A city fire brigade needs a tracked, remotely controlled manipulator. It must fetch gas cylinders out of burning workshops and carry them to open ground. A heated acetylene cylinder can burst hours after the fire is out, so nobody may stand near it while it is gripped, carried and cooled. Cylinders are found standing or lying, among debris and behind narrow doors. They are hot, and water runs everywhere.

The machine travels in the brigade's equipment van and is loaded on its tail lift. The crew connects one of its own hose lines so that the cylinder is sprayed on the way out. If the control link or the power fails, the machine must stop and keep hold of its load.

One machine is wanted. The builder is a small steel fabrication shop. It won't buy dies, moulds or patterns for a single machine, and its deburring drum takes pieces up to 300 mm long.

| Need | Target or limit |
|---|---|
| Payload | 80 kg |
| Cylinder diameter | 204 to 267 mm |
| Grip off the balance point | up to 200 mm |
| Overall width | 650 mm at most |
| Length, height in the carrying position, without a cylinder | 2,500 mm, 1,550 mm at most |
| Cylinder's axis ahead of the tracks when carrying | 550 mm at least |
| Mass | 500 kg at most |
| Restoring to tipping moment when carrying, level ground | 1.5 at least |
| Speed | 1 km/h at least |
| Turning | on the spot, loaded, on dry concrete |
| Continuous driving | 30 min at least |
| Control distance | 250 m at least |
| Cooling water | 100 l/min at least, from a Storz C hose at 8 bar |
| Any battery space | ventilated to EN 62485-2 |
| Cost, with labour | EUR 40,000 |

## Design

**What 80 kg at arm's length asks for**

The cylinder weighs 785 N. Gripped 200 mm off its balance point, it also twists the hand with 785 × 0.2 = 157 N m. The arm has to put it well ahead of the tracks without tipping the machine, inside a van's length.

**Where the shoulder stands**

The ground contact is 898 mm long, and the front wheels stand 378 mm ahead of the hull's datum. I put the shoulder 550 mm behind the datum, so that the first 928 mm of its reach lies behind the front wheels. When carrying, the grip is 1,291 mm ahead of the datum and 913 mm ahead of the front wheels. That tips with 785 × 0.913 = 0.72 kN m. A budget mass of 380 kg acting at the datum restores 1.41 kN m.

A shoulder above the front wheels loses. The same arm would hold the load 1.84 m ahead of them, which is 1.44 kN m and tips the machine. A slewing ring loses too. With the arm swung sideways the load tips with 785 × 1.55 = 1.22 kN m about the belt's edge, against 380 × 9.81 × 0.29 = 1.08. The vehicle therefore turns to aim.

A single central boom would take the middle of the deck. I use a portal of two 80 × 50 × 3 tubes, 426 mm apart, with the equipment box between them. At the lowest stretch their bending moment beyond the knee gussets is about 2.5 kN m. That is 1.25 kN m on a section modulus of about 15.5 cm³ each, or 80 MPa in S355.

**Lifting with oil**

Geared electric joints would put heavy reducers and brakes out on the arm. Catalogue cylinders of 32 mm bore give 804 mm² × 14 MPa = 11.3 kN each and cost little. Valves in their ports do the work of brakes.

- **Shoulder:** two cylinders act on a 230 mm lever at the lowest position and give 5.2 kN m before friction. The load at 2.12 m needs 1.66, and the arm itself about 1.2. At the top the lever is 144 mm (3.2 kN m), but the load is then within 1.32 m.
- **Elbow:** two cylinders on their shortest lever, 91 mm, give 2.05 kN m. The load needs 0.94 and the forearm and hand about 0.4.
- **Wrist pitch:** one cylinder works a rocker and links, because the hand must swing through 120°. It lifts by pulling: 603 mm² × 14 MPa = 8.4 kN. I estimate 555 N m at the worst end. The load needs 785 × 0.565 = 444, or up to 470 if it is gripped off balance and the hand is tilted, and the gripper about 60, so this margin is thin.
- **Wrist roll:** a bought rack-and-pinion actuator gives 300 N m against 157. It turns the jaws to suit a lying cylinder.

A 1 kW pack delivers 3 l/min at 140 bar. A 1.5 l accumulator feeds only the jaws, so the grip stays pressed while the pump moves the arm.

**Jaws for every diameter**

Flat jaws would touch a cylinder on two lines and let it roll out. Here arm and hook form a V, so the cylinder is held at four places round its girth. The hooks stand about 320 mm apart when open, which leaves some 26 mm on each side of the largest cylinder. The cylinder's axis lies about 185 mm ahead of the jaw pivots, so at 950 N m a jaw presses with 950 / 0.185 = 5.1 kN. Two jaws at a friction of 0.2 hold 2.0 kN against 785 N. The right jaw's two prongs are 135 mm apart, to resist tilting. The faces that touch the hot cylinder are steel, though their paint will burn. They must be left bare; the model still paints them.

**Tracks that can turn under load**

Turning on the spot sizes the drives. With 515 kg (435 as the pieces add up, plus the load) and a friction of 0.7, scrubbing takes 0.7 × 5.05 × 0.898 / 4 = 0.79 kN m, or 1.62 kN a track at 490 mm spacing. On the sprocket's 60.6 mm radius that is 98 N m. An 800 W motor with a 60:1 gearbox gives 135.

At the 270 N m peak the sprocket pulls 4.45 kN. It overhangs, so the outer 6206 bearing takes 4.45 × 96 / 54 = 7.9 kN of its 11.2 kN static rating. The rest is for belt tension. Two M16 studs push the idler forward to tension the belt. Four sprung cranks carry the road wheels.

**Power without a cable**

An engine would need air and give off exhaust indoors, and a power cable would have to follow for 250 m. Two 12 V, 100 Ah sealed batteries lie crosswise in the nose, where they counter the drives and pump behind. Twelve cells need 0.05 × 12 × 8 × 100 / 1000 = 0.48 m³/h of air, so EN 62485-2 asks for 28 × 0.48 = 13.4 cm² of vent each way. The slot in the deck's side, the way out, has 15.5. A filter fan of 25 m³/h blows in whenever the isolator is on, and charging is only possible then.

**One machine, no tooling**

Castings would need patterns. Most of the structure is laser-cut plate and sawn stock tube, welded. The hull sides are 4 mm S355, the belly and deck 3 mm S235. Welding distorts, so pivot and bearing seats are bored or reamed afterwards, in line. Small plates go through the deburring drum; large rims are chamfered by machine or by hand.

Wheels are turned from 6061 aluminium to save mass, and their teeth, where they have any, are milled. The wrist block is milled from the same alloy. Sprockets are C45. The pins through the arm's forks are 42CrMo4, induction hardened, running in bronze bushes. Cylinders, gearmotors, belts, valves, radio, camera and bearings are bought.

**Hoses, water and the stop circuit**

Hoses leave the deck through bulkhead unions, so each can be changed with its ends on. Those for the boom meet in a drilled block under the middle cross beam, and loops pay out at elbow and wrist.

Water runs from the Storz coupling through a welded pipe to four 5 mm jets at the boom's end. At 8 bar it leaves at about 40 m/s. With a discharge factor of 0.65 that is 78.5 mm² × 40 × 0.65 = 2.0 l/s.

The stop button, the radio's safety contacts and a watchdog each drop the contactor and the valve supply. The track brakes close, counterbalance valves hold the arm, and pilot checks hold the jaws.

**Building and servicing it**

Weldments are machined and painted first. The power pack, drives, wheels and belts go on the tub, then the valve bank. The upper hull is bolted down on its gasket with 28 M6 bolts, and the batteries go in under the hood. The lift cylinders, equipment box, boom, forearm, wrist and gripper follow, and the hoses above the deck come last. A hatch with an opening of 360 × 260 mm gives onto the valve bank and oil filler. The pins through the arm's forks are locked and greased from one side.

**Check against the brief**

- **Payload 80 kg:** met by calculation at shoulder, elbow and roll. Not shown at the wrist, with 530 of an estimated 555 N m; the gripper has to be weighed and the wrist tested, and a larger bore fitted if it falls short.
- **Diameters 204 to 267 mm:** met; the jaws close on them at about 23° and 12° of their 29°.
- **Grip 200 mm off balance:** met for roll torque; slip in the jaws to be tested.
- **Width:** met, 580 of 650 mm, over the crank caps.
- **Length and height:** met, about 2,200 of 2,500 and 1,375 of 1,550 mm.
- **Cylinder ahead of the tracks:** met, about 650 mm against 550.
- **Mass:** met on estimate, against 500 kg. The budget was 380 kg; the pieces add up to about 435, mostly through welded steel. To be weighed.
- **Tipping ratio 1.5:** about 2.0 by estimate (1.41 / 0.72), to be tested. At full stretch it falls to about 1.3.
- **Speed:** met, 5.24 rad/s × 0.0606 m = 1.14 km/h against 1.
- **Turning loaded:** met, 98 of 135 N m.
- **Driving 30 min:** about 45 min, with 60 Ah usable at 80 A; to be tested.
- **Control at 250 m:** the radio is rated for 300 m; it and the picture link are to be tested through walls.
- **Water:** about 120 l/min, to be tested.
- **Hold on loss of link or power:** provided for, and for a burst hose as well; to be tested. Oil locked in the jaw cylinders shrinks as the spray cools it and slackens the grip, so a small accumulator behind each check has to be worked out.
- **Battery ventilation:** met while the fan runs, 25 m³/h against 0.48, and 15.5 cm² of outlet against 13.4. A stalled fan must stop the charging; that cut-out isn't in the model yet.
- **Heat and water:** not shown. FKM seals, gaskets and drains are there; the heat on the gripper's hoses has to be worked out and the hull tested under spray.
- **Cost:** not costed, so EUR 40,000 stays open until parts and hours are priced. Stock tube and catalogue hydraulics serve it; the angle sensors that the arm still needs will add to it.

Some weak spots need a cure. Without angle sensors, only the operator keeps the hand off the hull. Sensors, and limits in the control, have to be worked out. The jets are aimed for the carrying position alone. The grip is about 740 mm up there, so a cylinder that reaches further below it must be carried higher. The jets must wet it there too, and that need is missed, because the boom tips them up as it rises. Angles that serve every carrying height and clear the forearm and hand have to be worked out and tested. The wrist cylinder's hoses bend on about 42 mm, which is tight for a 13 mm hose. A burst there could spray oil at the hot cylinder. One of the roll actuator's hoses turns as tightly, and those from the power pack to the valve bank and on up to the deck turn on about 43 mm. All of these must keep to the hose maker's smallest radius, and that need is missed. The hose has to be chosen, and wider runs or angled ends worked out for it: on the arm with room at every position of elbow and wrist, and in the hull within the 75 mm of height between the valve bank's ports and the hose ends under the deck. The belly clears the ground by 70 mm, but the tow lugs beside it by only 34. They can catch on debris and have to be raised. The electrics aren't explosion-proof, so the machine must stay out of a gas cloud. The operator can't see one, so the machine needs an explosion-proof gas detector that warns him or her in time to stop short of it. That need is missed too. At 1.14 km/h the machine covers 0.32 m in every second that the detector takes to respond. Its alarm level, a place ahead of the electrics but out of the spray, the speed of approach and the alarm's way to the operator have to be worked out together and tested.

The model that follows has none of these changes yet, and all of them hold up its release.

design.py (build123d, millimetres) builds the pieces and their assembly, and ends with product, the parts list, where each made piece names the folder of its shop programs. Its other words: bodies: what moves as one, the first standing still; joins: how the copies of a body hold; joints: a tree, each at 0 in the pose drawn; stops: copies that meet at the end of a range; loops: pins that close a linkage; couples: gears, screws, belts and cables; rolls: how it runs on the floor; springs: their two ends; cables: drawn only; order: each copy with the way it comes from, and how far; show: about six seconds of the product at work; along: threaded on before the wire is fixed; yearly: how many are made in a year; spec: the ratings, loads, sizes and flows of such a product; drives: what moves each axis; tools: tool points with their payload; tolerances: datums, sizes and fits that matter, by piece. Part 1 of 5:

FILE: design.py
import math
from collections import defaultdict
from contextlib import contextmanager

from build123d import *


# Places are (forward, up, right) in the hull's frame or a link's; sizes "out" count from the middle plane.
LEFT, RIGHT = -1, 1
SIDES = {"left": LEFT, "right": RIGHT}
PITCHES = {3: 0.5, 4: 0.7, 5: 0.8, 6: 1, 8: 1.25, 10: 1.5, 12: 1.75, 16: 2}
CLEAR = {3: 3.4, 4: 4.5, 5: 5.5, 6: 6.6, 8: 9, 10: 11, 12: 13.5, 16: 17.5}
THROUGH = 2000
WELD_PLAY = 0.3  # a spigot in its cut hole
RUN_PLAY = 0.05  # off the shaft of a running fit
PRESS, BUSH_CLOSES = 0.08, 0.06  # on a bush in its seat, and what that takes off its bore
RIVET_HOLE, RIVET_L, RIVET_HEAD, RIVET_HEAD_T = 9, 12, 13, 1.5  # M6 blind rivet nuts
FOAM_T, FOAM_GAP = 6, 4  # sponge seals, free and fitted
BEARING_FIT = 0.02  # on a ring that turns against its load, off the axle of one that stands
CLINCH_HOLES = {4: 5.4, 5: 6.4}  # for self-clinching nuts
EDGE_BREAK = 0.4  # on open rims of plate that is too large to tumble
SEAM_GAP = 0.1  # each edge of a welded corner stops short by this

# Tub
TUB_HALF, SIDE_T, BELLY_T, BELLY_BEND = 195, 4, 3, 4
TUB_INSIDE = TUB_HALF - SIDE_T
BELLY_H, TUB_TOP, TUB_FRONT, TUB_REAR = 70, 364, 409, -828
FLOOR_H = BELLY_H + BELLY_T
NOSE = (536, 264)
CHIN = (NOSE[0] - NOSE[1] + BELLY_H, BELLY_H)
BROW = (TUB_FRONT, NOSE[1] + NOSE[0] - TUB_FRONT)
STERN = [(-650, BELLY_H), (-815, 190), (-815, TUB_TOP)]
GLACIS_L, GLACIS_T, GLACIS_SCREWS_OUT = 179.5, 3, 178
DRAINS, DRAIN_D = (-600, -60), 8
STRIP_OUT, STRIP_L, STRIP_W, STRIP_T, STRIP_SCREWS = 100, 160, 30, 4, 132
NOSE_RIBS, NOSE_RIB = (-170, -62, 62, 170), (236, 16, 6)
NOSE_LUG_OUT, NOSE_LUG = 62, (28, 28, 12)
FENDER_W, FENDER_H, FENDER_WALL, FENDER_CAP_T = 100, 40, 2.5, 3
FENDER_OUT = 285
FENDER_IN = FENDER_OUT - FENDER_W
FENDER_L = TUB_FRONT - TUB_REAR - 2 * FENDER_CAP_T
TUBE_CORNER = 5
CROSS_TUBE = 40
CROSS_TUBES = (TUB_FRONT - CROSS_TUBE / 2, -75, TUB_REAR + CROSS_TUBE / 2)
SIDE_RIBS, SIDE_RIB, RIB_TOP = (165, -372), (230, 25, 4), 310  # the ribs end below the track's upper run
STERN_RIB_F, STERN_RIB = -628, (90, 25, 4)
STERN_SCREWS = [(-545, 245), (-595, 245)]
TOW_LUG_AT, TOW_LUG_T = (95, 52), 4
LEDGE, LEDGE_W, LEDGE_L, LEDGE_HOLES = 12, 30, 240, 100
BOLT_OUT, BOLT_PITCH = 274, 131
SIDE_BOLTS = [(TUB_FRONT + TUB_REAR) / 2 + k * BOLT_PITCH for k in range(-4, 5)]
END_BOLTS = [-200, -100, 0, 100, 200]

# Upper hull
GASKET_T, GASKET_W, FLANGE_T, WALL_T = 2, 27, 3, 4  # the sponge gaskets are squeezed down to the rivet nuts' heads
FLANGE_IN, SHIM = 226, (910, 24, RIVET_HEAD_T)  # the deck's walls stand on the fenders, steel on steel
GASKET_H = TUB_TOP + FENDER_H
FLANGE_TOP = GASKET_H + RIVET_HEAD_T + FLANGE_T
DECK_H, DECK_HALF, DECK_FRONT, DECK_REAR, DECK_T, DECK_BEND = 515, 243, 146, -760, 3, 4
WALL_FRONT = DECK_FRONT + WALL_T
HOOD_BACK, HOOD_SEAT, HOOD_LAND = WALL_FRONT + FOAM_GAP, FLANGE_TOP + FOAM_GAP, 12
HOOD_TOP, HOOD_FOOT, HOOD_T, HOOD_BEND = (275, 100), (355, 170), 2, 3  # front edge and half width
HOOD_CAP_F, HOOD_CAP_D, HOOD_CAP_H, HOOD_CAP_NECK, HOOD_CAP_STEM = 225, 64, 17, 7, 50
VENT_AT, VENT = (55, 493), (90, 18)  # in the deck's right wall: 15.5 cm2 for the batteries, to EN 62485-2
COWL, COWL_TOP = (64, 104, 20), 507  # welded over the vent, and open only at its foot
FAN, FAN_H, FAN_BORE, FAN_BOLTS = (92, 92, 35), 462, 76, 71.5  # on the rear wall; it blows through the hull and out at the vent
LAMP_AT, LAMP_TUBE, LAMP_L, LAMP_BEZEL_T = (452, 212), 76.1, 200, 10
EYE_THREAD, FINE_PITCH = 24, 1.5  # M24 x 1.5 barrel of lamp and camera
RAIL_D, RAIL_WALL, RAIL_OUT, RAIL_H, RAIL_BEND = 16, 2, 260, 552, 50
RAIL_REAR, RAIL_KNEE, RAIL_DROP, RAIL_SLOPE = -728, 240, 212, 32
RAIL_POSTS, POST_T, KNOB_D, KNOB_SPIGOT = (130, -335, -715), 10, 24, 10
SEAM_F, SEAM = -25, (92, 12, 4)
SEAM_COVER, SEAM_COVER_THREAD, SEAM_COVER_SCREWS = (30, 466), 4, [(-10, side * 180) for side in (1, -1)]  # it lies over the joint of deck and hood
REAR_GUSSET, RAIL_BLOCK = (60, 56), (30, 16, 16)
GUIDE_D, GUIDE_OUT, GUIDE_FS, GUIDE_TOP, GUIDE_BEND = 8, 171, (-120, -35), 567, 16  # a hoop on each side of the equipment box
HOSE_D = 13
UNION_THREAD, UNION_HOLE, UNION_L, UNION_HEX, UNION_NUT_T, UNION_ENGAGED = 14, 14.5, 22, (19, 8), 6, 10  # 8L bulkhead unions, ISO 8434-1
HOSE_LANES, UNION_ROWS = (-128, -108, -66, -46, -26, 46, 66, 108, 128), (-706, -672)  # between the oil filler and the motors' plugs
LIFT_UNION_OUT, LIFT_UNIONS = 166, (-460, -595)  # for a lift cylinder's foot and head
BENT_ANGLE, BENT_STEM, BENT_LEG, BENT_TUBE, BENT_R, FERRULE_L = 45, 20, 30, 8, 12, 24  # 8L bent hose end, ISO 12151-2
HATCH_F, HATCH, HATCH_LAND = -452, (404, 304), 22  # over the valve bank, its hose nuts, the oil filler and the motors' plugs
DUCT_F, DUCT_D, GROMMET_BORE = -80, 70, 64
DUCT_SEAL_D, DUCT_SEAL_T, DUCT_SLIT = 65, 8, 0.15  # the grommet squeezes its slits shut
DUCT_CABLES = dict(minus=(10, 22, 20), charge=(9, 22, 60), line=(10, 22, 100), left=(12, 22, 140), valves=(10, 22, 180), stop=(6, 22, -140), pump=(10, 22, -100), right=(12, 22, -60),
                   fan=(5, 22, -20), left_encoder=(7, 7, 100), right_encoder=(7, 7, -20), relay=(6, 7, -140))  # diameter, radius and angle in the duct
CABLE_LANE = 190  # the leads run aft beside the hatch, clear of the valve bank
STOP_AT, ISOLATOR_AT, CHARGER_AT, SWITCH_THREAD, SWITCH_HOLE = (462, 205), (462, -210), (462, -160), 22, 22.5  # on the rear wall

# Running gear
TRACK_OUT, TRACK_W, TRACK_PITCH, TRACK_LINKS = 245, 90, 31.75, 99
BAND_HALF, CLEAT_H, CLEAT_W, TRACK_PIN = 6, 8, 17, 9
WINDOW_L, WINDOW_W = 19, 14
SMALL_TEETH, LARGE_TEETH = 12, 19
SMALL_R, LARGE_R = (teeth * TRACK_PITCH / (2 * math.pi) for teeth in (SMALL_TEETH, LARGE_TEETH))
TOOTH_H, TOOTH_ROOT, TOOTH_TIP, TOOTH_T = 10, 16, 7, 10
WHEEL_W, WHEEL_CHAMFER, ROAD_D = 46, 3, 110
LARGE_BEVEL = (14, 5)  # width and depth, on the rim of the large wheels' outer face
WHEEL_IN = TRACK_OUT - WHEEL_W / 2
LARGE_H = CLEAT_H + BAND_HALF + LARGE_R
FRONT_WHEEL, REAR_WHEEL, SPROCKET = (378, LARGE_H), (-520, LARGE_H), (-728, 280)
IDLER_H, IDLER_SLACK_F = 272, 560
WHEEL_BEARING = (20, 28.6, 47, 14)  # 6204: bore, inner ring, outside, width
DRIVE_BEARING = (30, 40, 62, 16)  # 6206
ROLL_BEARING = (40, 54, 68, 19)  # 32008
CONE_SPACER_D = 46  # the largest abutment that clears the cage of a 32008
WHEEL_SEAT, ROLL_SEAT, DRIVE_SEAT = WHEEL_BEARING[2] - BEARING_FIT, ROLL_BEARING[2] - BEARING_FIT, DRIVE_BEARING[2] + BEARING_FIT
WHEEL_SHOULDER, AXLE_SHOULDER = 41, 26
SPROCKET_BORE = DRIVE_BEARING[0] - BEARING_FIT  # pressed on, so that its key doesn't hammer
LARGE_POCKET, SPROCKET_POCKET, POCKET_DEEP = (33, 78), (26, 48), 34  # radii of the recess in the inboard face
CHEEK_T, CHEEK_GAP = 5, 66
CHEEK_IN, CHEEK_OUT = TRACK_OUT - CHEEK_GAP / 2 - CHEEK_T, TRACK_OUT + CHEEK_GAP / 2
COLLAR_L = (CHEEK_GAP - WHEEL_W) / 2
SPACER_D, SPACER_SPIGOT, SPACER_R, SPACER_ANGLES = 16, 12, 112, (90, 120, 151, 183)
SPACER_L = CHEEK_OUT - TUB_HALF
BOGIE_F, BOGIE_H, BOGIE_SPREAD, BOGIE_T = -82, 72, 60, 10
CRANK_WHEEL = (102, CLEAT_H + 2 * BAND_HALF + ROAD_D / 2 - BOGIE_H)
CRANK_TOP, CRANK_TOP_R, CRANK_SWING = (-22, 200), 16, 4
CRANK_WEB, CRANK_WEB_AT, CRANK_WEB_LEAN = (100, CHEEK_GAP, 3), (15, 75), 11
SLEEVE_D, CRANK_PIN, CRANK_SPIGOT, CRANK_BUSH = 34, 20, 18, 25
SPRING_WIRE, SPRING_D, SPRING_COILS, SPRING_FREE, SPRING_FITTED = 4.5, 32, 10, 102, 115
SPRING_EYE_R, SPRING_EYE_HOLE, SPRING_EYE_L = 10, 8, 8
HOOK_REACH = (SPACER_D + SPRING_EYE_HOLE - SPRING_WIRE) / 2 + SPRING_EYE_L - WELD_PLAY  # from a bar's axis to the hook's wire
ANCHOR_F = BOGIE_SPREAD + CRANK_TOP[0] + 2 * HOOK_REACH + SPRING_FITTED
ANCHOR_H = BOGIE_H + CRANK_TOP[1]
BRIDGE_T, BRIDGE_H, BRIDGE_BACK = 20, 76, 94
STUD_SPREAD, STUD_L = 21, 120
TENSION_F, TENSION_T, TENSION_W, TENSION_H = 412, 12, 78, 80
NOSE_TIE, NOSE_TIE_F = (2 * TUB_INSIDE, 80, 4), 390  # takes the tension brackets' moments

# Track drives
HOUSING_D, HOUSING_IN, HOUSING_PILOT, HOUSING_PCD = 96, 135, 50, 80
HOUSING_L, HOUSING_LIP = 79, 6
SHAFT_IN, SHAFT_COLLAR, SHAFT_COLLAR_L = 65, 36, 38
SHAFT_L = WHEEL_IN + WHEEL_W - 1 - SHAFT_IN
SHAFT_SEAT = HOUSING_IN + HOUSING_LIP - SHAFT_IN
OUTER_BEARING = HOUSING_IN + HOUSING_LIP + DRIVE_BEARING[3] + SHAFT_COLLAR_L
SLEEVE_IN, BEARING_FLOAT = OUTER_BEARING + DRIVE_BEARING[3], 0.2
COVER_IN, COVER_T, COVER_BORE = SLEEVE_IN + BEARING_FLOAT, 6, 44
SEAL = (38, 52, 7)  # DIN 3760
KEY_W, KEY_H, KEY_DEEP, KEY_HUB = 8, 7, 4, 3.3  # DIN 6885
KEYS = {"Key": 40, "Long key": 50}
KEY_FIT = 0.03  # off the seat, P9
SHAFT_KEYS = {"Long key": 32, "Key": TRACK_OUT - SHAFT_IN - 1}
GEARBOX_W, MOTOR_RISE, MOTOR_D, MOTOR_L, OUTPUT_D, OUTPUT_IN = 98, 45, 100, 345, 42, 1
MOTOR_PLUGS = (185, 243)  # armature; brake and encoder

# Inside the tub
BATTERY, BATTERY_F, BATTERY_POSTS, POST_H = (169, 307, 211), 170, 125, 12  # group 27 case
BATTERY_HANDLES, BATTERY_GAP, BATTERY_PLAY = 100, 20, 1.5
BATTERY_PITCH = BATTERY[0] + BATTERY_GAP
RUNNER, RUNNER_OUT, BATTERY_STOP = (332, 20, 12), 70, (160, 6, 25)
TIE_POSTS, TIE_POST_AF, HOOD_POST_D = [(0, side * RUNNER_OUT) for side in (1, -1)], 17, 16
CLAMP_T, PAD_T, PAD_GAP = 6, 15, 10  # the pad free and fitted
BATTERY_TOP = FLOOR_H + RUNNER[2] + BATTERY[2]
CLAMP_H = BATTERY_TOP + PAD_GAP
FUSE_REACH, FUSE_H = 38, 14
PACK_F, PACK_FEET, PACK_AXIS = -350, 150, 96
FILLER_D, FILLER_CAP, FILLER_PATH = 22, (36, 16), [(-8, 0, 170), (-8, 0, 205), (-140, 0, 255), (-140, 0, 395)]  # it ends just under the hatch
SHELF_F, SHELF_H, SHELF_T, SHELF_WINDOW = -258, 328, 12, (170, 210)
BANK_F, BANK, BANK_BOLTS = -320, (116, 364, 66), (60, 246)
NIPPLE_D, NIPPLE_L, SHORT_NIPPLE, SWIVEL_NUT_L = 16, 36, 12, 12
COIL, COIL_ROWS, COIL_PITCH = (35, 70), (28, -12), 38  # cartridge valves, upright under the hatch: a pair for each function
ADJUSTER, ADJUSTER_ROW, ADJUSTER_PITCH = (17, 16), -45, 24  # a throttle and a relief valve for each function
PORT_PITCH = 28  # room for a spanner
BANK_PORTS, BANK_PORT_H, BANK_INLET_H = [k * PORT_PITCH for k in range(-6, 7)], 52, 16  # in its rear face

# Pivots
MAIN_PIN, EYE_PIN, PIN_HEAD, PIN_HEAD_T, CAP_D, CAP_T = 25, 20, 32, 4, 34, 5
LUG_T, WIDE_GAP, TUBE_W, TUBE_WALL = 6, 60, 50, 3
PINS = {"Main pin": (MAIN_PIN, WIDE_GAP), "Long pin": (EYE_PIN, WIDE_GAP), "Short pin": (EYE_PIN, TUBE_W)}  # diameter, and the gap of the fork
KEEPER_T, KEEPER_W, KEEPER_REACH, KEEPER_BITE, KEEPER_PLAY = 4, 22, 18, 4, 0.1
PIN_COLLAR, PIN_PROUD = 4, 2  # beyond the keeper and beyond the far lug
KEEPERS = dict(shoulder=-90, lift_foot=-100, lift_eye=90, elbow=180, elbow_foot=215, elbow_eye=95, wrist_foot=-70, rocker=180, lever=-90,
               jaw=55, jaw_foot=240, jaw_eye=-118)  # where each keeper's screw lies, seen from its pin
GREASE_THREAD, GREASE_THREAD_L, GREASE_HOLE = 6, 5.5, 3  # DIN 71412 A nipples
BOSS_D, BOSS_L, BUSH_D, BUSH_L, BUSH_FLANGE = 44, 56, 30, 22, 1.5

# Arm base and boom
ARM_OUT, BASE_H, BASE_FRONT, BASE_REAR = 213, 40, 10, -740
SHOULDER, SHOULDER_RANGE, LIFT_FOOT = (-550, 645), (-14, 46), (-125, 625)
BEAM_H, KNEE_H, HEEL, BOOM_RISE, BEAM_L = 80, 937, 32, 21, 820
KNEE_MITRE, UPRIGHT_L = (90 - BOOM_RISE) / 2, KNEE_H - SHOULDER[1] + HEEL
LIFT_EYE = (68, -71)  # from the knee
MID_BEAM, FRONT_BEAM, ELBOW_U = 325, 770, 863
CROSS_BEAM_L = 2 * ARM_OUT - TUBE_W
ELBOW_FOOT, ELBOW_RANGE = (385, 10), (-30, 60)
BEAM_RIB_OUT, GUSSET, MIDDLE_GUSSET, GUSSET_T = 163, 105, 46, 5
ACCUMULATOR, ACCUMULATOR_D, ACCUMULATOR_L, ACCUMULATOR_END = (335, 132), 124, 222, -262
RINGS, RING_T, RING_WALL = (-ARM_OUT, -104), 12, 8
HOSE_PITCH, STRAP_W = 14, 16
STRAPS = [(520, 136, -143, 22), (850, 114, -62, -28)]  # on the upper three hoses: place and slope
MANIFOLD, MANIFOLD_R, MANIFOLD_BOLTS, GALLERY_H = (50, 260, 35), -60, (-158, 38), 21
MANIFOLD_BOLT_AHEAD = 13  # between two galleries, clear of their ports
GALLERY_PAST = 8  # a level gallery runs on past the middle of its upright one
PORT_THREAD, PORT_DEEP, ADAPTER_STUD = 12, 12, 10  # M12 x 1.5 ports
LINES = ("roll_a", "jaws_open", "jaws_shut", "roll_b", "wrist_head", "wrist_foot", "accumulator", "elbow_foot", "elbow_head")
STATIONS = {line: MANIFOLD_R + k * PORT_PITCH for k, line in enumerate(LINES, -4)}  # one gallery a line
BRANCHES = ("accumulator", "elbow_foot", "elbow_head")  # these have a port in front, for the accumulator and the second cylinder
PIPE_D, PIPE_WALL, PIPE_BEND = 42.4, 3.2, 40  # 1 1/4 inch pipe
PIPE_U, PIPE_V, PIPE_R = 862, 107, 40
PIPE_SOCKET_D, PIPE_SOCKET_L, PIPE_SOCKET_GAP = 52, 40, 5  # one beside each elbow
FEED_KNEES, FEED_BEND, COUPLING_U, COUPLING_HEAD, COUPLING_NECK = (700, 440), 130, 248, 32, 100
HEAD_D, HEAD_L, HEAD_BORE = 80, 72, 70
SPRAY_HOLE, SPRAY_AIMS = 5, ((10, 10), (27, 10), (43, 7), (66, 5.5))  # dip and toe-in of each jet: past the forearm onto the bottle, three above the jaws and one below

# Forearm and wrist
FOREARM_DROP, FOREARM_OUT, FOREARM_H, FOREARM_L, FOREARM_MITRE = 39, 105, 100, 650, 35
ELBOW_EYE, FOREARM_RUNGS = (147, -125), (212, 365)
FOREARM_PLATE_U, FOREARM_PLATE_L, FOREARM_PLATE_HOLE = 90, 60, (12, 35)  # the hole's diameter, and its place to the right
FOREARM_CAP = (118, 46)
GUN_HOLE = 20
WRIST, WRIST_RANGE, HAND_DROP = (630, -17), (-110, 10), 10
WRIST_FOOT, ROCKER_FOOT, ROCKER_TOP, LEVER_TOP = (55, 100), (555, -20), (455, 100), (15, 100)  # the foot stands back, for a cylinder with the stroke of the whole range
LINK_GAP, LINK_R, LINK_BUSH, ROCKER_R = 47, 18, 24, 21
GUARD_D, GUARD_POST, GUARD_LEFT, GUARD_RIGHT, GUARD_END = 14, (20, 20, 18), -92, 62, 590
BLOCK_W, BLOCK_H, BLOCK_REAR, BLOCK_FRONT, BLOCK_BORE, BLOCK_CORNER = 138, 90, -33, 80, 60, 3
DOWEL_D, DOWEL_L, DOWEL_OUT, TRUNNION_IN = 10, 80, 53, 38
DOWEL_WALL, DOWEL_SLOT = 2, 1  # slotted spring dowel ISO 8752, as it sits in its hole
LEVER_SCREWS, LEVER_DOWELS = [(47, -30), (68, -11), (68, 11)], [(u, v) for u in (28, 66) for v in (-30, 30)]
LEVER_DOWEL, LEVER_DOWEL_DEEP = (12, 24), 20  # the dowels carry the wrist's torque into the block
LEVER_TIE, LEVER_TIE_D, LEVER_TIE_WALL = (56, 68), 38, 5
ROLL_SEAL, ROLL_SUNK = (52, 68, 8), (2, 9)  # DIN 3760; the rear and front bearing below the block's faces
ACTUATOR_L, ACTUATOR_W, ACTUATOR_BOLTS, RACK_OUT, RACK_REACH = 56, 124, (50, 32), 30, 163
ROLL_RANGE, SPINDLE_TAIL = (-90, 90), 30
HOSE_BRACKET_T, TWIN_CLAMP, TWIN_CLAMP_AT, TWIN_PITCH = 10, (53, 30, 26), (-23, 62), 29  # DIN 3015-3, for the jaws' hoses behind the roll actuator
SPINDLE_FLANGE, SPINDLE_FLANGE_T, SPINDLE_GAP, REGISTER, FLANGE_PCD = 120, 14, 2, 63, 100
CAMERA_D, CAMERA_WALL, CAMERA_L, CAMERA_REAR, CAMERA_OUT = 88.9, 2, 140, -67, 200
CAMERA_RING_T, CAMERA_BORE, CAMERA_FACE_T, CAMERA_PCD = 8, 50, 6, 64
CAMERA_BLOCK, CAMERA_FOOT_T, CAMERA_SCREWS = (58, 42, 48), 10, 20

# Gripper, in plan: (forward, left)
PALM_U = BLOCK_FRONT + SPINDLE_GAP + SPINDLE_FLANGE_T
PALM_T, PALM_HALF, PALM_H = 12, 122, 90
PALM_BEAM, PALM_BEAM_OUT, PALM_TOE_IN = (30, 50), 60, 8
NOSE_BLOCK, JAW_PIVOT = (48, 96), (375, 24)
JAW_FOOT, JAW_EYE, JAW_RANGE = (135, 100), (87, 161), (0, 29)
JAW_ARM = [(0, 0, 23), (112, 128, 0)]
JAW_THROAT = (172, 165, 0)  # with the arm, each hook makes a V for cylinders of 200 to 270
JAW_FINGER = [JAW_THROAT, (241, 140, 4), (229, 203, 0)]
JAW_HEEL = [(95, 196, 0), (62, 175, 0)]
JAW_WEB, JAW_WEB_AT = (112, 6), (120, 180)
PRONG_POST, PRONG_POST_AT = (42, 170, 16), (129, 150)
PRONG, PRONG_T, PRONG_SPREAD, PRONG_HOOK, PRONG_END = (98, 25), 5, 67.5, (234, 142, 4), 18
GRIP_U, PAYLOAD = 565, 80
PALM_SHELF_U, PALM_SHELF, TEE_BLOCK, TEE_BOLTS = 165, (60, 130, 8), (50, 110, 48), [(-16, side * 46) for side in (1, -1)]
BANJO_D, BANJO_H, BANJO_RISE = 20, 22, 20

# Cylinders, 32 bore: closed length, stroke, barrel, rod, width of foot and eye, place of the foot port, side and reach of the ports, way of each hose tail, valve in each port
BARREL_D, BARREL_BORE, EYE_D, PISTON_L, GLAND_L = 40, 32, 34, 20, 25
OIL_WAY, HEAD_PORT = 6, 2  # the foot port lies in the base and the head port this far into the gland, so the piston covers neither
VALVE_BLOCK, CARTRIDGE, PILOT_D, PILOT_AT = (30, 38, 42), (17, 12), 6, (15, 19)  # load-holding valves on the barrel, and their steel pilot pipes
LIFT_CYLINDER = dict(closed=373, stroke=210, barrel=322, rod=20, foot=59, eye=49, port=47, side=(0, 1, 0), reach=32, tails=(1, 0), valves=(True, True))
ELBOW_CYLINDER = dict(closed=385, stroke=255, barrel=348, rod=20, foot=49, eye=49, port=46, side=(0, -1, 0), reach=30, tails=(1, -1), valves=(True, True))
WRIST_CYLINDER = dict(closed=381, stroke=220, barrel=341, rod=16, foot=49, eye=46, port=74, side=(0, 0, 1), reach=48, tails=(-1, -1), valves=(True, True))
JAW_CYLINDER = dict(closed=337, stroke=60, barrel=258, rod=18, foot=59, eye=59, port=55, side=(0, 0, 1), reach=30, tails=(1, -1), valves=(True, False))

# Equipment box
BOX_F, BOX_L, BOX_W, BOX_H, BOX_T, BOX_BEND = -50, 350, 330, 148, 2, 2
BOX_FLOOR = DECK_H + LEDGE
BOX_LEDGES, LID_SKIRT, LID_SCREWS = 152, 26, (130, -45)  # both lid screws lie ahead of the lift cylinders
HOOP_D, HOOP_OUT, HOOP_TOP, HOOP_BEND, HOOP_FOOT = 12, 145, 755, 25, (24, LEDGE)
HOOP_FS = [BOX_F + end * (BOX_L / 2 + BOX_T + HOOP_D / 2) for end in (1, -1)]
TAB, TAB_H, TAB_SCREW = (36, 46), 108, 124
RADIO, RADIO_AT, RADIO_BOLTS = (100, 140, 56), (0, 22), 79
STUB_AT, STUB_D, STUB_L = (36, 78, 24), 10, 55  # its aerial, on a boss on its left flank
SHADE, SHADE_SKIRT, SHADE_TILT, STAY_AT, STAY_RISE = (222, 146), 24, 35, (-45, -112), 97
STAY_W, STAY_T, STAY_SCREWS = 80, 4, 28
AERIAL_AT, AERIAL_L, AERIAL_KNUCKLE = (75, 0), 70, 18
SMA_THREAD, SMA_PITCH, SMA_HOLE, SMA_HEX, SMA_NECK, SMA_BODY, SMA_NUT_T, SMA_ENGAGED = 6.35, 0.7, 6.5, 8, 11, 14, 2, 5  # SMA bulkhead socket, 1/4-36
BOX_GLANDS, DECK_GLANDS, GLAND_HOLE = (140, 100), ((122, -212), (62, -212), (-340, -168)), 16.2
# Inside the box: place, body, distance between the screws
BOARD, BOARD_AT, BOARD_HOLES, BOARD_T, STANDOFF_L = (150, 110), (50, -100), (140, 100), 1.6, 10
UNITS = {"Motor controller": ((55, 102), (120, 110, 55), 134), "Contactor": ((-85, 120), (60, 55, 70), 74),
         "Fuse block": ((-78, 64), (90, 44, 35), 104), "Converter": ((-92, -60), (60, 55, 30), 74), "Video transmitter": ((-92, -125), (60, 50, 25), 74)}
TERMINAL_D, TERMINAL_H = 13, 6
TERMINALS = {"Motor controller": dict(plus=(-45, 40), minus=(-45, 5), left=(-10, -35), right=(20, -35), left_encoder=(0, 5), right_encoder=(30, 5), signal=(50, -35)),
             "Contactor": dict(line=(-18, 16), load=(18, 16), pump=(18, -14), coil=(-18, -14)),
             "Fuse block": dict(line=(-30, 11), minus=(30, 11), board=(-30, -11), charge=(0, -11), fan=(30, -11)),
             "Converter": dict(line=(18, 0), load=(-18, 12)), "Video transmitter": dict(line=(-18, 0), camera=(18, -8), aerial=(0, 15))}
PLUGS = dict(supply=(-54, 44), converter=(-11, 44), valves=(10, 44), pump=(38, 44), lamp=(55, 44), contactor=(67, 24), stop=(67, 4), drives=(30, -44), radio=(0, -44))


# ---------------------------------------------------------------- sketches and features

def polar(radius, angle, centre=(0, 0)):
    return centre[0] + radius * math.cos(math.radians(angle)), centre[1] + radius * math.sin(math.radians(angle))


def heading(a, b):
    return math.degrees(math.atan2(b[1] - a[1], b[0] - a[0]))


def corners(length, width):
    return [(x * length / 2, y * width / 2) for x, y in ((1, 1), (-1, 1), (-1, -1), (1, -1))]


def outline(*points, plane=Plane.XY):
    """A polygon; a third number rounds that corner."""
    with BuildSketch(plane) as sketch:
        Polygon(*[p[:2] for p in points], align=None)
        for x, y, radius in (p for p in points if len(p) > 2):
            fillet(sketch.vertices().sort_by_distance((x, y, 0))[0], radius)
    return sketch.sketch


def oblong(length, width, radius=0, centre=(0, 0)):
    return outline(*[(centre[0] + x, centre[1] + y, *[radius] * bool(radius)) for x, y in corners(length, width)])


def tangents(circles):
    """The normal of each straight of a band that runs anticlockwise round circles (x, y, radius; negative: from outside)."""
    return [heading(a, b) - 90 + math.degrees(math.asin((a[2] - b[2]) / math.dist(a[:2], b[:2]))) for a, b in zip(circles, circles[1:] + circles[:1])]


def wrap(*circles):
    """The face inside such a band; radius 0 is a corner."""
    circles = list(circles)
    normals = tangents(circles)
    with BuildSketch() as sketch:
        with BuildLine():
            for k, (here, onward) in enumerate(zip(circles, circles[1:] + circles[:1])):
                come, go, radius = normals[k - 1], normals[k], here[2]
                if radius:
                    turn = (go - come) % 360 if radius > 0 else -((come - go) % 360)
                    ThreePointArc(*[polar(radius, come + turn * share, here) for share in (0, 0.5, 1)])
                Line(polar(radius, go, here), polar(onward[2], go, onward))
        make_face()
    return sketch.sketch


def folded_section(points, thickness, radius):
    """Sheet seen on edge: one face follows the points, the metal lies to their left."""
    ways = [heading(a, b) for a, b in zip(points, points[1:])]
    near, far = [], []
    for point, come, go in zip(points, ways[:1] + ways, ways + ways[-1:]):
        turn = (go - come + 180) % 360 - 180
        radii = [(radius + thickness,), (radius,)][::1 if turn > 0 else -1] if turn else [(), ()]
        near.append((*point, *radii[0]))
        far.append((*polar(thickness / math.cos(math.radians(turn / 2)), come + turn / 2 + 90, point), *radii[1]))
    return outline(*near, *far[::-1])


def sheet(sketch, thickness, mode=Mode.ADD):
    extrude(sketch, thickness, dir=(0, 0, 1), mode=mode)


def flap(start, end, angle, points, thickness, radius):
    """Folds a flap up from the edge start-end, which has the sheet to its left; points: (along the edge, beyond the bend)."""
    start, end, up = Vector(*start), Vector(*end), Vector(0, 0, thickness)
    along = (end - start).normalized()
    hinge = Axis(start + Vector(0, 0, thickness + radius), -along)
    revolve(Face(Wire.make_polygon([start, end, end + up, start + up])), hinge, angle)
    flat = outline(*[(s, -d, *rest) for s, d, *rest in points], plane=Plane(start, along, (0, 0, 1)))
    extrude(flat.rotate(hinge, angle), thickness, dir=Vector(0, 0, 1).rotate(hinge, angle))


def tray(length, width, height, thickness, radius):
    """A floor with four walls folded up, outside sizes; the walls meet corner to corner."""
    setback = thickness + radius
    floor, high, wing = corners(length - 2 * setback, width - 2 * setback), height - setback, radius + thickness / 2 - SEAM_GAP
    sheet(outline(*floor), thickness)
    for start, end in zip(floor, floor[1:] + floor[:1]):
        start, end = polar(thickness / 2, heading(start, end), start), polar(thickness / 2, heading(end, start), end)
        side = math.dist(start, end)
        flap(start, end, 90, [(0, 0), (side, 0), (side + wing, thickness), (side + wing, high), (-wing, high), (-wing, thickness)], thickness, radius)


def spin(*points):
    """Turns a half section (radius, z) about Z; a third number rounds that corner."""
    revolve(outline(*points, plane=Plane.XZ), Axis.Z)


def steps(*stages, lead=0.5):
    """Half section of a shaft or bore from z = 0 up: (diameter, z where it ends), ...; both ends have a lead-in (negative in a bore)."""
    points, z = [], 0
    for diameter, end in stages:
        ramp = bool(points) and abs(diameter - 2 * points[-1][0]) < 0.2  # a tight seat rises from a sliding one over 1 mm
        points += [(diameter / 2, z + ramp), (diameter / 2, end)]
        z = end
    (first, _), (last, top) = points[0], points[-1]
    return [(first - lead, 0), (first, abs(lead)), *points[1:-1], (last, top - abs(lead)), (last - lead, top)]


def turn(outside, inside=None, lead=0.5):
    spin(*steps(*outside, lead=lead), *(steps(*inside, lead=-min(lead, 0.5))[::-1] if inside else [(0, outside[-1][1]), (0, 0)]))


def rods(diameter, starts, way, length, mode=Mode.ADD):
    with Locations(*[Plane(start, z_dir=way).location for start in starts]):
        Cylinder(diameter / 2, length, align=(Align.CENTER, Align.CENTER, Align.MIN), mode=mode)


def rod(diameter, start, way, length, mode=Mode.ADD):
    rods(diameter, [start], way, length, mode)


def block(size, centre=(0, 0), z=0, mode=Mode.ADD):
    with Locations((*centre, z)):
        Box(*size, align=(Align.CENTER, Align.CENTER, Align.MIN), mode=mode)


def holes(diameter, points, way=(0, 0, 1), depth=None):
    """Holes from these points along way, or right through."""
    rods(diameter, [Vector(*point) - Vector(way) * (0 if depth else THROUGH / 2) for point in points], way, depth or THROUGH, Mode.SUBTRACT)


def blind_hole(section, points, way):
    """section: (radius, depth) from the mouth down to the drill's point."""
    radius, floor = section[-1]
    for point in points:
        plane = Plane(point, z_dir=way)
        revolve(outline((0, 0), *section, (0, floor + 0.6 * radius), plane=Plane(point, plane.x_dir, -plane.y_dir)), Axis(point, way), mode=Mode.SUBTRACT)


def blind_thread(size, depth, points, way=(0, 0, -1), floor=None, pitch=None):
    """A tapped hole, with the tap drill's run-out and point below it."""
    pitch = pitch or PITCHES[size]
    blind_hole([(size / 2, 0), (size / 2, depth), ((size - pitch) / 2, depth), ((size - pitch) / 2, floor or depth + 3 * pitch)], points, way)


def keeper_screw(diameter):
    return diameter / 2 - KEEPER_BITE + KEEPER_REACH


def pin_hole(diameter, keeper, centre=(0, 0)):
    """A lug's hole, with the thread for its pin's keeper beside it."""
    holes(diameter, [centre])
    holes(6, [polar(keeper_screw(diameter), KEEPERS[keeper], centre)])


def countersunk(size, points, top):
    """Seats for ISO 10642 heads."""
    with Locations(*[(*point, top) for point in points]):
        CounterSinkHole(CLEAR[size] / 2, 1.125 * size, counter_sink_angle=90)


def box_tube(width, height, wall, length, start=0, end=0):
    """Hollow section along Z, width along X; start and end are mitres."""
    with BuildSketch(Plane.XY.offset(-width)) as section:
        RectangleRounded(width, height, TUBE_CORNER)
        RectangleRounded(width - 2 * wall, height - 2 * wall, TUBE_CORNER - wall, mode=Mode.SUBTRACT)
    extrude(section.sketch, length + 2 * width)
    for z, mitre, keep in ((0, start, Keep.TOP), (length, end, Keep.BOTTOM)):
        split(bisect_by=Plane((0, 0, z), z_dir=(-math.sin(math.radians(mitre)), 0, math.cos(math.radians(mitre)))), keep=keep)


def pipe(diameter, wall, length):
    rod(diameter, (0, 0, 0), (0, 0, 1), length)
    holes(diameter - 2 * wall, [(0, 0)])


def bent_bar(diameter, wall, radius, *points):
    with BuildLine() as path:
        FilletPolyline(*points, radius=radius)
    with BuildSketch(Plane(path.wire() @ 0, z_dir=path.wire() % 0)) as section:
        Circle(diameter / 2)
        if wall:
            Circle(diameter / 2 - wall, mode=Mode.SUBTRACT)
    sweep(section.sketch, path.wire())


def hexagon(across, start, way, length, mode=Mode.ADD):
    with BuildSketch(Plane(start, z_dir=way)) as section:
        RegularPolygon(across / 2, 6, major_radius=False)
    extrude(section.sketch, length, mode=mode)


def hose_tails(starts, way):
    """G1/4 adapters, each with its swivel nut and ferrule."""
    with BuildPart() as tail:
        hexagon(NIPPLE_D + 1, (0, 0, 0), (0, 0, 1), SWIVEL_NUT_L)
        rod(NIPPLE_D, (0, 0, 0), (0, 0, 1), NIPPLE_L)
    with Locations(*[Plane(start, z_dir=way).location for start in starts]):
        add(tail.part)


def keyseat(radius, z, length):
    """DIN 6885 seat in a shaft along Z, open toward +X."""
    with BuildSketch(Plane.YZ.offset(radius - KEY_DEEP)) as slot:
        with Locations((0, z)):
            SlotOverall(length - KEY_FIT, KEY_W - KEY_FIT, rotation=90)
    extrude(slot.sketch, KEY_H, mode=Mode.SUBTRACT)


def keyway(bore, length):
    block((bore / 2 + KEY_HUB, KEY_W, length), ((bore / 2 + KEY_HUB) / 2, 0), mode=Mode.SUBTRACT)


# ---------------------------------------------------------------- track path

def track_circles(idler_f, grow=0):
    return [(*centre, radius + grow) for centre, radius in ((REAR_WHEEL, LARGE_R), (FRONT_WHEEL, LARGE_R), ((idler_f, IDLER_H), SMALL_R), (SPROCKET, SMALL_R))]


def track_runs(idler_f):
    """For each wheel: its circle, the angle at which the pitch line meets it, the arc on it and the straight after it."""
    circles = track_circles(idler_f)
    normals = tangents(circles)
    return [(a, normals[k - 1], math.radians((normals[k] - normals[k - 1]) % 360) * a[2], math.dist(polar(a[2], normals[k], a), polar(b[2], normals[k], b)))
            for k, (a, b) in enumerate(zip(circles, circles[1:] + circles[:1]))]


def tensioned():
    """Where the idler stands when the track is taut."""
    idler_f = IDLER_SLACK_F
    for _ in range(12):
        idler_f += (TRACK_LINKS * TRACK_PITCH - sum(arc + straight for *_, arc, straight in track_runs(idler_f))) / 1.7
    return idler_f


IDLER = (tensioned(), IDLER_H)


def on_track(links):
    """The place so many links along the pitch line: X points outward."""
    way = links * TRACK_PITCH
    for circle, meets, arc, straight in track_runs(IDLER[0]):
        if way <= arc + straight:
            normal = meets + math.degrees(min(way, arc) / circle[2])
            return Pos(*polar(circle[2], normal, circle)) * Rot(0, 0, normal) * Pos(0, max(way - arc, 0))
        way -= arc + straight


def tooth_angles():
    """How rear wheel, front wheel, idler and sprocket are turned, so that their teeth stand in the track's windows."""
    angles, way = [], 0
    for circle, meets, arc, straight in track_runs(IDLER[0]):
        angles.append(meets + math.degrees((TRACK_PITCH / 2 - way) % TRACK_PITCH / circle[2]))
        way += arc + straight
    return angles


def spacer_spots(toward=1, centre=(0, 0)):
    return [(centre[0] + toward * f, centre[1] + h) for f, h in (polar(SPACER_R, angle) for angle in SPACER_ANGLES)]


HULL_SPACERS = spacer_spots(1, FRONT_WHEEL) + spacer_spots(-1, REAR_WHEEL)
HULL_ANCHORS = [(BOGIE_F + toward * ANCHOR_F, ANCHOR_H) for toward in (1, 0, -1)]
HOUSING_BOLTS = [polar(HOUSING_PCD / 2, 45 + 90 * k) for k in range(4)]
DECK_BOLTS = [(f, side * BOLT_OUT) for side in SIDES.values() for f in SIDE_BOLTS] + [(f, r) for f in CROSS_TUBES[::2] for r in END_BOLTS]
BOOM_UNIONS = [(UNION_ROWS[k % 2], r) for k, r in enumerate(HOSE_LANES)]
UNIONS = [(f, -LIFT_UNION_OUT) for f in LIFT_UNIONS] + BOOM_UNIONS + [(f, LIFT_UNION_OUT) for f in LIFT_UNIONS[::-1]]  # in the order of the bank's ports
SHELF_BOLTS = corners(2 * LEDGE_HOLES, 2 * TUB_INSIDE - LEDGE_W)
FLANGE_BOLTS = [polar(FLANGE_PCD / 2, angle) for angle in (60, 120, 240, 300)]
CAMERA_BOLTS = [polar(CAMERA_PCD / 2, 45 + 90 * k) for k in range(4)]
LINK_L = math.dist(ROCKER_TOP, polar(math.hypot(*LEVER_TOP), heading((0, 0), LEVER_TOP) + FOREARM_DROP - HAND_DROP, WRIST))
ROCKER_L = math.dist(ROCKER_FOOT, ROCKER_TOP)


# ---------------------------------------------------------------- tub

def make_hull_side():
    with BuildPart() as part:
        sheet(outline(CHIN, NOSE, BROW, (TUB_FRONT, TUB_TOP), *STERN[::-1]), SIDE_T)
        rod(2 * AXLE_SHOULDER, FRONT_WHEEL, (0, 0, 1), SIDE_T)
        holes(WHEEL_BEARING[0] + WELD_PLAY, [FRONT_WHEEL, REAR_WHEEL])
        holes(SPACER_SPIGOT + WELD_PLAY, HULL_SPACERS + HULL_ANCHORS)
        holes(HOUSING_D + WELD_PLAY, [SPROCKET])
        holes(CLEAR[6], STERN_SCREWS)
    return part.part


def make_belly():
    with BuildPart() as part:
        sheet(folded_section([*STERN[::-1], CHIN, NOSE], BELLY_T, BELLY_BEND), 2 * TUB_INSIDE)
        holes(DRAIN_D, [(f, BELLY_H, TUB_INSIDE) for f in DRAINS], (0, 1, 0), BELLY_T)
    return part.part


STRIP_HOLES, CORNER_HOLES = ([(GLACIS_L / 2 + end * STRIP_SCREWS / 2, side * out) for side in (1, -1) for end in (1, -1)] for out in (STRIP_OUT, GLACIS_SCREWS_OUT))


def make_glacis():
    with BuildPart() as part:
        sheet(oblong(GLACIS_L, 2 * TUB_HALF, centre=(GLACIS_L / 2, 0)), GLACIS_T)
        holes(CLEAR[6], STRIP_HOLES + CORNER_HOLES)
    return part.part


def make_glacis_strip():
    with BuildPart() as part:
        sheet(oblong(STRIP_L, STRIP_W, 3), STRIP_T)
        holes(CLEAR[6], [(end * STRIP_SCREWS / 2, 0) for end in (1, -1)])
    return part.part


def flat_bar(size):
    """Flat stock, sawn to its length along X."""
    with BuildPart() as part:
        block(size)
    return part.part


def make_nose_rib():
    return flat_bar(NOSE_RIB)


def make_nose_lug():
    return flat_bar(NOSE_LUG)


def make_side_rib():
    return flat_bar(SIDE_RIB)


def make_stern_rib():
    return flat_bar(STERN_RIB)


def make_seam_strap():
    return flat_bar(SEAM)


def make_fender():
    with BuildPart() as part:
        box_tube(FENDER_W, FENDER_H, FENDER_WALL, FENDER_L)
        bolts = [(r - FENDER_OUT + FENDER_W / 2, FENDER_H / 2, f - TUB_REAR - FENDER_CAP_T) for f, r in DECK_BOLTS if r > FENDER_IN]
        holes(RIVET_HOLE, bolts, (0, -1, 0), 2 * FENDER_WALL)
    return part.part


def make_fender_cap():
    with BuildPart() as part:
        sheet(oblong(FENDER_W, FENDER_H, TUBE_CORNER), FENDER_CAP_T)
    return part.part


def make_cross_tube():
    with BuildPart() as part:
        box_tube(CROSS_TUBE, CROSS_TUBE, FENDER_WALL, 2 * FENDER_IN)
        holes(RIVET_HOLE, [(0, CROSS_TUBE / 2, FENDER_IN + r) for r in END_BOLTS if abs(r) < FENDER_IN], (0, -1, 0), 2 * TUBE_WALL)
    return part.part


def make_ledge():
    with BuildPart() as part:
        block((LEDGE_L, LEDGE_W, LEDGE))
        holes(8, [(end * LEDGE_HOLES, 0) for end in (1, -1)])
    return part.part


def make_tow_lug():
    eye, spread = 18, 24
    with BuildPart() as part:
        sheet(wrap((-spread, 0, eye), (spread, 0, eye), (spread + 10, 60, 0), (-spread + 10, 60, 0)), TOW_LUG_T)
        holes(eye + 2, [(-spread, 0), (spread, 0)])
    return part.part


def make_valve_shelf():
    with BuildPart() as part:
        sheet(oblong(LEDGE_L, 2 * FENDER_IN - 2, 5), SHELF_T)
        sheet(oblong(*SHELF_WINDOW, 20), SHELF_T, Mode.SUBTRACT)
        countersunk(8, SHELF_BOLTS, SHELF_T)
        holes(8, [(BANK_F - SHELF_F + f, r) for f, r in corners(*BANK_BOLTS)])
    return part.part


def clamp_plate(thickness, hole):
    with BuildPart() as part:
        sheet(wrap((HOOD_CAP_F - BATTERY_F, 0, 16), (*TIE_POSTS[0], 17), (BATTERY_F - HOOD_CAP_F, 0, 16), (*TIE_POSTS[1], 17)), thickness)
        holes(hole, TIE_POSTS)
    return part.part


def make_battery_clamp():
    return clamp_plate(CLAMP_T, CLEAR[8])


def make_battery_pad():
    return clamp_plate(PAD_T, BATTERY_GAP)


def make_nose_tie():
    return flat_bar(NOSE_TIE)


def make_battery_stop():
    return flat_bar(BATTERY_STOP)


def make_battery_runner():
    with BuildPart() as part:
        block(RUNNER)
        holes(8, [(0, 0)])
    return part.part


TIE_POST_L = BATTERY[2] + PAD_GAP


def make_tie_post():
    with BuildPart() as part:
        with BuildSketch():
            RegularPolygon(TIE_POST_AF / 2, 6, major_radius=False)
        extrude(amount=TIE_POST_L)
        blind_thread(8, 20, [(0, 0, TIE_POST_L)])
        blind_thread(8, 20, [(0, 0, 0)], (0, 0, 1))
    return part.part


# ---------------------------------------------------------------- upper hull

def make_deck_gasket():
    length, centre = TUB_FRONT - TUB_REAR, ((TUB_FRONT + TUB_REAR) / 2, 0)
    with BuildPart() as part:
        sheet(oblong(length, 2 * FENDER_OUT, 5, centre), GASKET_T)
        sheet(oblong(length - 2 * CROSS_TUBE, 2 * (FENDER_OUT - GASKET_W), 10, centre), GASKET_T, Mode.SUBTRACT)
        holes(RIVET_HEAD + 0.5, DECK_BOLTS)
    return part.part


def make_deck_shim():
    with BuildPart() as part:
        sheet(oblong(*SHIM[:2]), SHIM[2])
    return part.part


def make_deck_flange():
    front, half = (edge - HOOD_LAND for edge in HOOD_FOOT)
    opening = [(DECK_REAR + 20, FLANGE_IN, 20), (DECK_FRONT - 15, FLANGE_IN, 20), (DECK_FRONT - 15, half, 8), (front, half, 10)]
    with BuildPart() as part:
        sheet(oblong(TUB_FRONT - TUB_REAR, 2 * FENDER_OUT, 5, ((TUB_FRONT + TUB_REAR) / 2, 0)), FLANGE_T)
        sheet(outline(*opening, *[(f, -r, radius) for f, r, radius in opening[::-1]]), FLANGE_T, Mode.SUBTRACT)
        holes(CLEAR[6], DECK_BOLTS)
    return part.part


HATCH_OPENING = [size - 2 * HATCH_LAND for size in HATCH]
HATCH_SCREWS = [(i * (HATCH[0] - HATCH_LAND) / 2, j * (HATCH[1] - HATCH_LAND) / 2) for i in (-1, 0, 1) for j in (-1, 0, 1) if i or j]

def make_deck():
    section = [(DECK_HALF, FLANGE_TOP), (DECK_HALF, DECK_H), (-DECK_HALF, DECK_H), (-DECK_HALF, FLANGE_TOP)]
    with BuildPart() as part:
        sheet(folded_section(section, DECK_T, DECK_BEND), DECK_FRONT - DECK_REAR)
        with BuildSketch(Plane.XZ.offset(-DECK_H)) as openings:
            with Locations(*[(-r, f - DECK_REAR) for f, r in UNIONS]):
                Circle(UNION_HOLE / 2)
            with Locations(*[(left, WALL_FRONT + f - DECK_REAR) for f, left in SEAM_COVER_SCREWS]):
                Circle(SEAM_COVER_THREAD / 2)
            with Locations((0, DUCT_F - DECK_REAR)):
                Circle(DUCT_D / 2)
            with Locations(*[(-r, f - DECK_REAR) for f, r in DECK_GLANDS]):
                Circle(GLAND_HOLE / 2)
            with Locations((0, HATCH_F - DECK_REAR)):
                RectangleRounded(*HATCH_OPENING[::-1], 20)
            with Locations(*[(left, HATCH_F + f - DECK_REAR) for f, left in HATCH_SCREWS]):
                Circle(RIVET_HOLE / 2)
        extrude(openings.sketch, DECK_T, mode=Mode.SUBTRACT)
        with BuildSketch(Plane.YZ.offset(-DECK_HALF)) as vent:
            with Locations((VENT_AT[1], VENT_AT[0] - DECK_REAR)):
                SlotOverall(*VENT, rotation=90)
        extrude(vent.sketch, DECK_T, mode=Mode.SUBTRACT)
    return part.part


def make_vent_cowl():
    """X points up from its open foot."""
    with BuildPart() as part:
        tray(2 * COWL[0], *COWL[1:], HOOD_T, HOOD_BEND)
        split(bisect_by=Plane.YZ)
    return part.part


def make_seam_cover():
    with BuildPart() as part:
        sheet(oblong(*SEAM_COVER, 3), HOOD_T)
        holes(CLEAR[SEAM_COVER_THREAD], SEAM_COVER_SCREWS)
        holes(HOOP_FOOT[0] + 8, [(HOOP_FS[0] - WALL_FRONT, side * HOOP_OUT) for side in (1, -1)])
    return part.part


def make_rear_gusset():
    length, height = REAR_GUSSET
    with BuildPart() as part:
        sheet(outline((0, 0), (0, height), (-length / 3, height), (-length, height / 4), (-length, 0)), DECK_T)
    return part.part


GUIDE_PATH = [(GUIDE_FS[0], DECK_H), *[(f, GUIDE_TOP) for f in GUIDE_FS], (GUIDE_FS[1], DECK_H)]


def make_box_guide():
    with BuildPart() as part:
        bent_bar(GUIDE_D, 0, GUIDE_BEND, *GUIDE_PATH)
    return part.part


def make_hatch():
    with BuildPart() as part:
        sheet(oblong(*HATCH, 12), DECK_T)
        holes(CLEAR[6], HATCH_SCREWS)
    return part.part


def make_hatch_gasket():
    with BuildPart() as part:
        sheet(oblong(*HATCH, 12), GASKET_T)
        sheet(oblong(*HATCH_OPENING, 20), GASKET_T, Mode.SUBTRACT)
        holes(RIVET_HEAD + 0.5, HATCH_SCREWS)
    return part.part


DUCT_SLITS = {angle: min(r for _, r, a in DUCT_CABLES.values() if a == angle) for _, _, angle in DUCT_CABLES.values()}  # the radius at which each starts


def duct_seal_blank():
    with BuildPart() as part:
        rod(DUCT_SEAL_D, (0, 0, 0), (0, 0, 1), DUCT_SEAL_T)
        for diameter, radius, angle in DUCT_CABLES.values():
            holes(diameter - 0.5, [polar(radius, angle)])
    return part.part


def make_duct_seal():  # keeps the batteries' gas out of the equipment box
    """Every hole is slit to the rim, so that it goes round leads that have their plugs and lugs on."""
    with BuildPart() as part:
        add(duct_seal_blank())
        for angle, radius in DUCT_SLITS.items():
            with Locations(Rot(0, 0, angle)):
                block((DUCT_SEAL_D, DUCT_SLIT, DUCT_SEAL_T), (radius + DUCT_SEAL_D / 2, 0), mode=Mode.SUBTRACT)
    return part.part


def deck_wall():
    corner = DECK_T + DECK_BEND
    sheet(outline((-DECK_HALF, FLANGE_TOP), (DECK_HALF, FLANGE_TOP), (DECK_HALF, DECK_H, corner), (-DECK_HALF, DECK_H, corner)), WALL_T)


def make_front_wall():
    with BuildPart() as part:
        deck_wall()
        sheet(oblong(2 * HOOD_TOP[1] - 20, 72, 10, (0, DECK_H - 46)), WALL_T, Mode.SUBTRACT)  # vents the batteries
        holes(12, [(-LAMP_AT[1], LAMP_AT[0])])
    return part.part


def make_rear_wall():
    with BuildPart() as part:
        deck_wall()
        holes(SWITCH_HOLE, [(-r, h) for h, r in (STOP_AT, ISOLATOR_AT, CHARGER_AT)])
        holes(FAN_BORE, [(0, FAN_H)])
        holes(4, [(x, FAN_H + y) for x, y in corners(FAN_BOLTS, FAN_BOLTS)])
    return part.part


def make_hood():
    """Lies on its crown; X runs forward from its open back. Its two corner seams are welded and dressed."""
    rise = DECK_H - HOOD_SEAT
    runs = [foot - top for foot, top in zip(HOOD_FOOT, HOOD_TOP)]
    angles = [math.atan2(rise, run) for run in runs]
    setbacks = [(HOOD_T + HOOD_BEND) * math.tan(angle / 2) for angle in angles]
    front, side = [(rise - HOOD_T * math.cos(angle)) / math.sin(angle) - setback for angle, setback in zip(angles, setbacks)]
    length, half = HOOD_TOP[0] - HOOD_BACK - setbacks[0], HOOD_TOP[1] - setbacks[1]

    def seam(own, other, end):
        """The edge of a flap where its inner face meets its neighbour's: (overhang, distance beyond the bend)."""
        rises = [(beyond, HOOD_BEND * (math.cos(other) - math.cos(own)) + beyond * math.sin(own)) for beyond in (HOOD_T, end)]
        return [(0, 0), *[(HOOD_BEND * math.sin(other) + rise / math.tan(other) - SEAM_GAP, beyond) for beyond, rise in rises]]

    across, along = seam(*angles, front), seam(*angles[::-1], side)
    with BuildPart() as part:
        sheet(oblong(length, 2 * half, centre=(length / 2, 0)), HOOD_T)
        flap((length, -half), (length, half), math.degrees(angles[0]), [(2 * half + s, d) for s, d in across] + [(-s, d) for s, d in across[::-1]], HOOD_T, HOOD_BEND)
        flap((0, -half), (length, -half), math.degrees(angles[1]), [(0, 0), *[(length + s, d) for s, d in along], (0, side)], HOOD_T, HOOD_BEND)
        flap((length, half), (0, half), math.degrees(angles[1]), [(length, 0), (length, side), *[(-s, d) for s, d in along[::-1]]], HOOD_T, HOOD_BEND)
        holes(HOOD_CAP_STEM + WELD_PLAY, [(HOOD_CAP_F - HOOD_BACK, 0)])
    return part.part


def make_hood_foot_seal():
    (front, half), lip = HOOD_FOOT, 3
    edge = [(WALL_FRONT + FOAM_T, half + lip), (front + lip, half + lip)]
    inside = [(front - HOOD_LAND, half - HOOD_LAND), (WALL_FRONT + FOAM_T, half - HOOD_LAND)]
    with BuildPart() as part:
        sheet(outline(*edge, *[(f, -r) for f, r in edge[::-1]], *[(f, -r) for f, r in inside[::-1]], *inside), FOAM_T)
    return part.part


def make_hood_back_seal():
    foot, top, lip = HOOD_FOOT[1], HOOD_TOP[1], 5
    edge = [(foot + lip, FLANGE_TOP), (top + 2, DECK_H)]
    inside = [(top - lip, DECK_H - 10), (foot - 10, FLANGE_TOP)]
    with BuildPart() as part:
        sheet(outline(*edge, *[(-r, h) for r, h in edge[::-1]], *[(-r, h) for r, h in inside[::-1]], *inside), FOAM_T)
    return part.part


HOOD_POST_L = DECK_H - HOOD_T - CLAMP_H - CLAMP_T


def make_hood_post():
    with BuildPart() as part:
        rod(HOOD_POST_D, (0, 0, 0), (0, 0, 1), HOOD_POST_L)
        blind_thread(8, 16, [(0, 0, HOOD_POST_L)])
    return part.part


def hood_cap_blank():
    stem, crown = HOOD_CAP_STEM / 2, HOOD_CAP_D / 2
    with BuildPart() as part:
        spin((0, 0), (stem, 0), (stem, HOOD_T), (stem + 2, HOOD_T), (stem + 2, HOOD_CAP_NECK), (crown, HOOD_CAP_NECK),
             (crown, HOOD_CAP_H - 3), (crown - 3, HOOD_CAP_H), (0, HOOD_CAP_H))
    return part.part


def make_hood_cap():
    """A closed boss, welded all round; the hood's screw is set in it with sealant."""
    with BuildPart() as part:
        add(hood_cap_blank())
        countersunk(8, [(0, 0)], HOOD_CAP_H)
    return part.part


def make_lamp_tube():
    with BuildPart() as part:
        pipe(LAMP_TUBE, TUBE_WALL, LAMP_L)
    return part.part


def make_lamp_bezel():
    with BuildPart() as part:
        turn([(LAMP_TUBE - 2 * TUBE_WALL - WELD_PLAY, 3), (round(LAMP_TUBE), 3 + LAMP_BEZEL_T)], lead=1)
        holes(EYE_THREAD, [(0, 0)])
    return part.part


RAIL_TIP = polar(RAIL_DROP, -RAIL_SLOPE, (RAIL_KNEE, RAIL_H))
RAIL_PATH = [(RAIL_REAR, RAIL_H), (RAIL_KNEE, RAIL_H), RAIL_TIP]


def make_rail():
    with BuildPart() as part:
        bent_bar(RAIL_D, RAIL_WALL, RAIL_BEND, *RAIL_PATH)
    return part.part


def make_rail_knob():
    radius, seat = KNOB_D / 2, RAIL_D / 2
    centre = KNOB_SPIGOT + math.sqrt(radius ** 2 - seat ** 2)
    with BuildPart() as part:
        with BuildSketch(Plane.XZ):
            with BuildLine():
                Polyline((0, centre + radius), (0, 0), (seat - 2.2, 0), (seat - 2.2, KNOB_SPIGOT), (seat, KNOB_SPIGOT))
                ThreePointArc((seat, KNOB_SPIGOT), (radius, centre), (0, centre + radius))
            make_face()
        revolve(axis=Axis.Z)
    return part.part


def make_rail_foot():
    under = polar(RAIL_D / 2, -RAIL_SLOPE - 90, RAIL_TIP)
    with BuildPart() as part:
        sheet(outline((TUB_FRONT - 22, FLANGE_TOP), (TUB_FRONT - 2, FLANGE_TOP), polar(-3, -RAIL_SLOPE, under), polar(-20, -RAIL_SLOPE, under)), LUG_T)
    return part.part


def make_rail_post():
    wide = RAIL_OUT - DECK_HALF + RAIL_D / 2
    with BuildPart() as part:
        sheet(outline((0, FLANGE_TOP), (wide - 5, FLANGE_TOP), (wide + 2, RAIL_H - 30), (wide + 2, RAIL_H - 4), (0, RAIL_H - 4)), POST_T)
        holes(RAIL_D + WELD_PLAY, [(RAIL_OUT - DECK_HALF, RAIL_H)])
    return part.part


def make_rail_block():
    width, height, thickness = RAIL_BLOCK
    with BuildPart() as part:
        sheet(outline((-width / 2, 0), (width / 2, 0), (width / 2, height, 3), (-width / 2, height, 3)), thickness)
        holes(RAIL_D + WELD_PLAY, [(0, 0)])
    return part.part


def make_base_rail():
    with BuildPart() as part:
        box_tube(WIDE_GAP, BASE_H, FENDER_WALL, BASE_FRONT - BASE_REAR)
    return part.part


def make_base_cap():
    with BuildPart() as part:
        sheet(oblong(WIDE_GAP, BASE_H, TUBE_CORNER), FENDER_CAP_T)
    return part.part
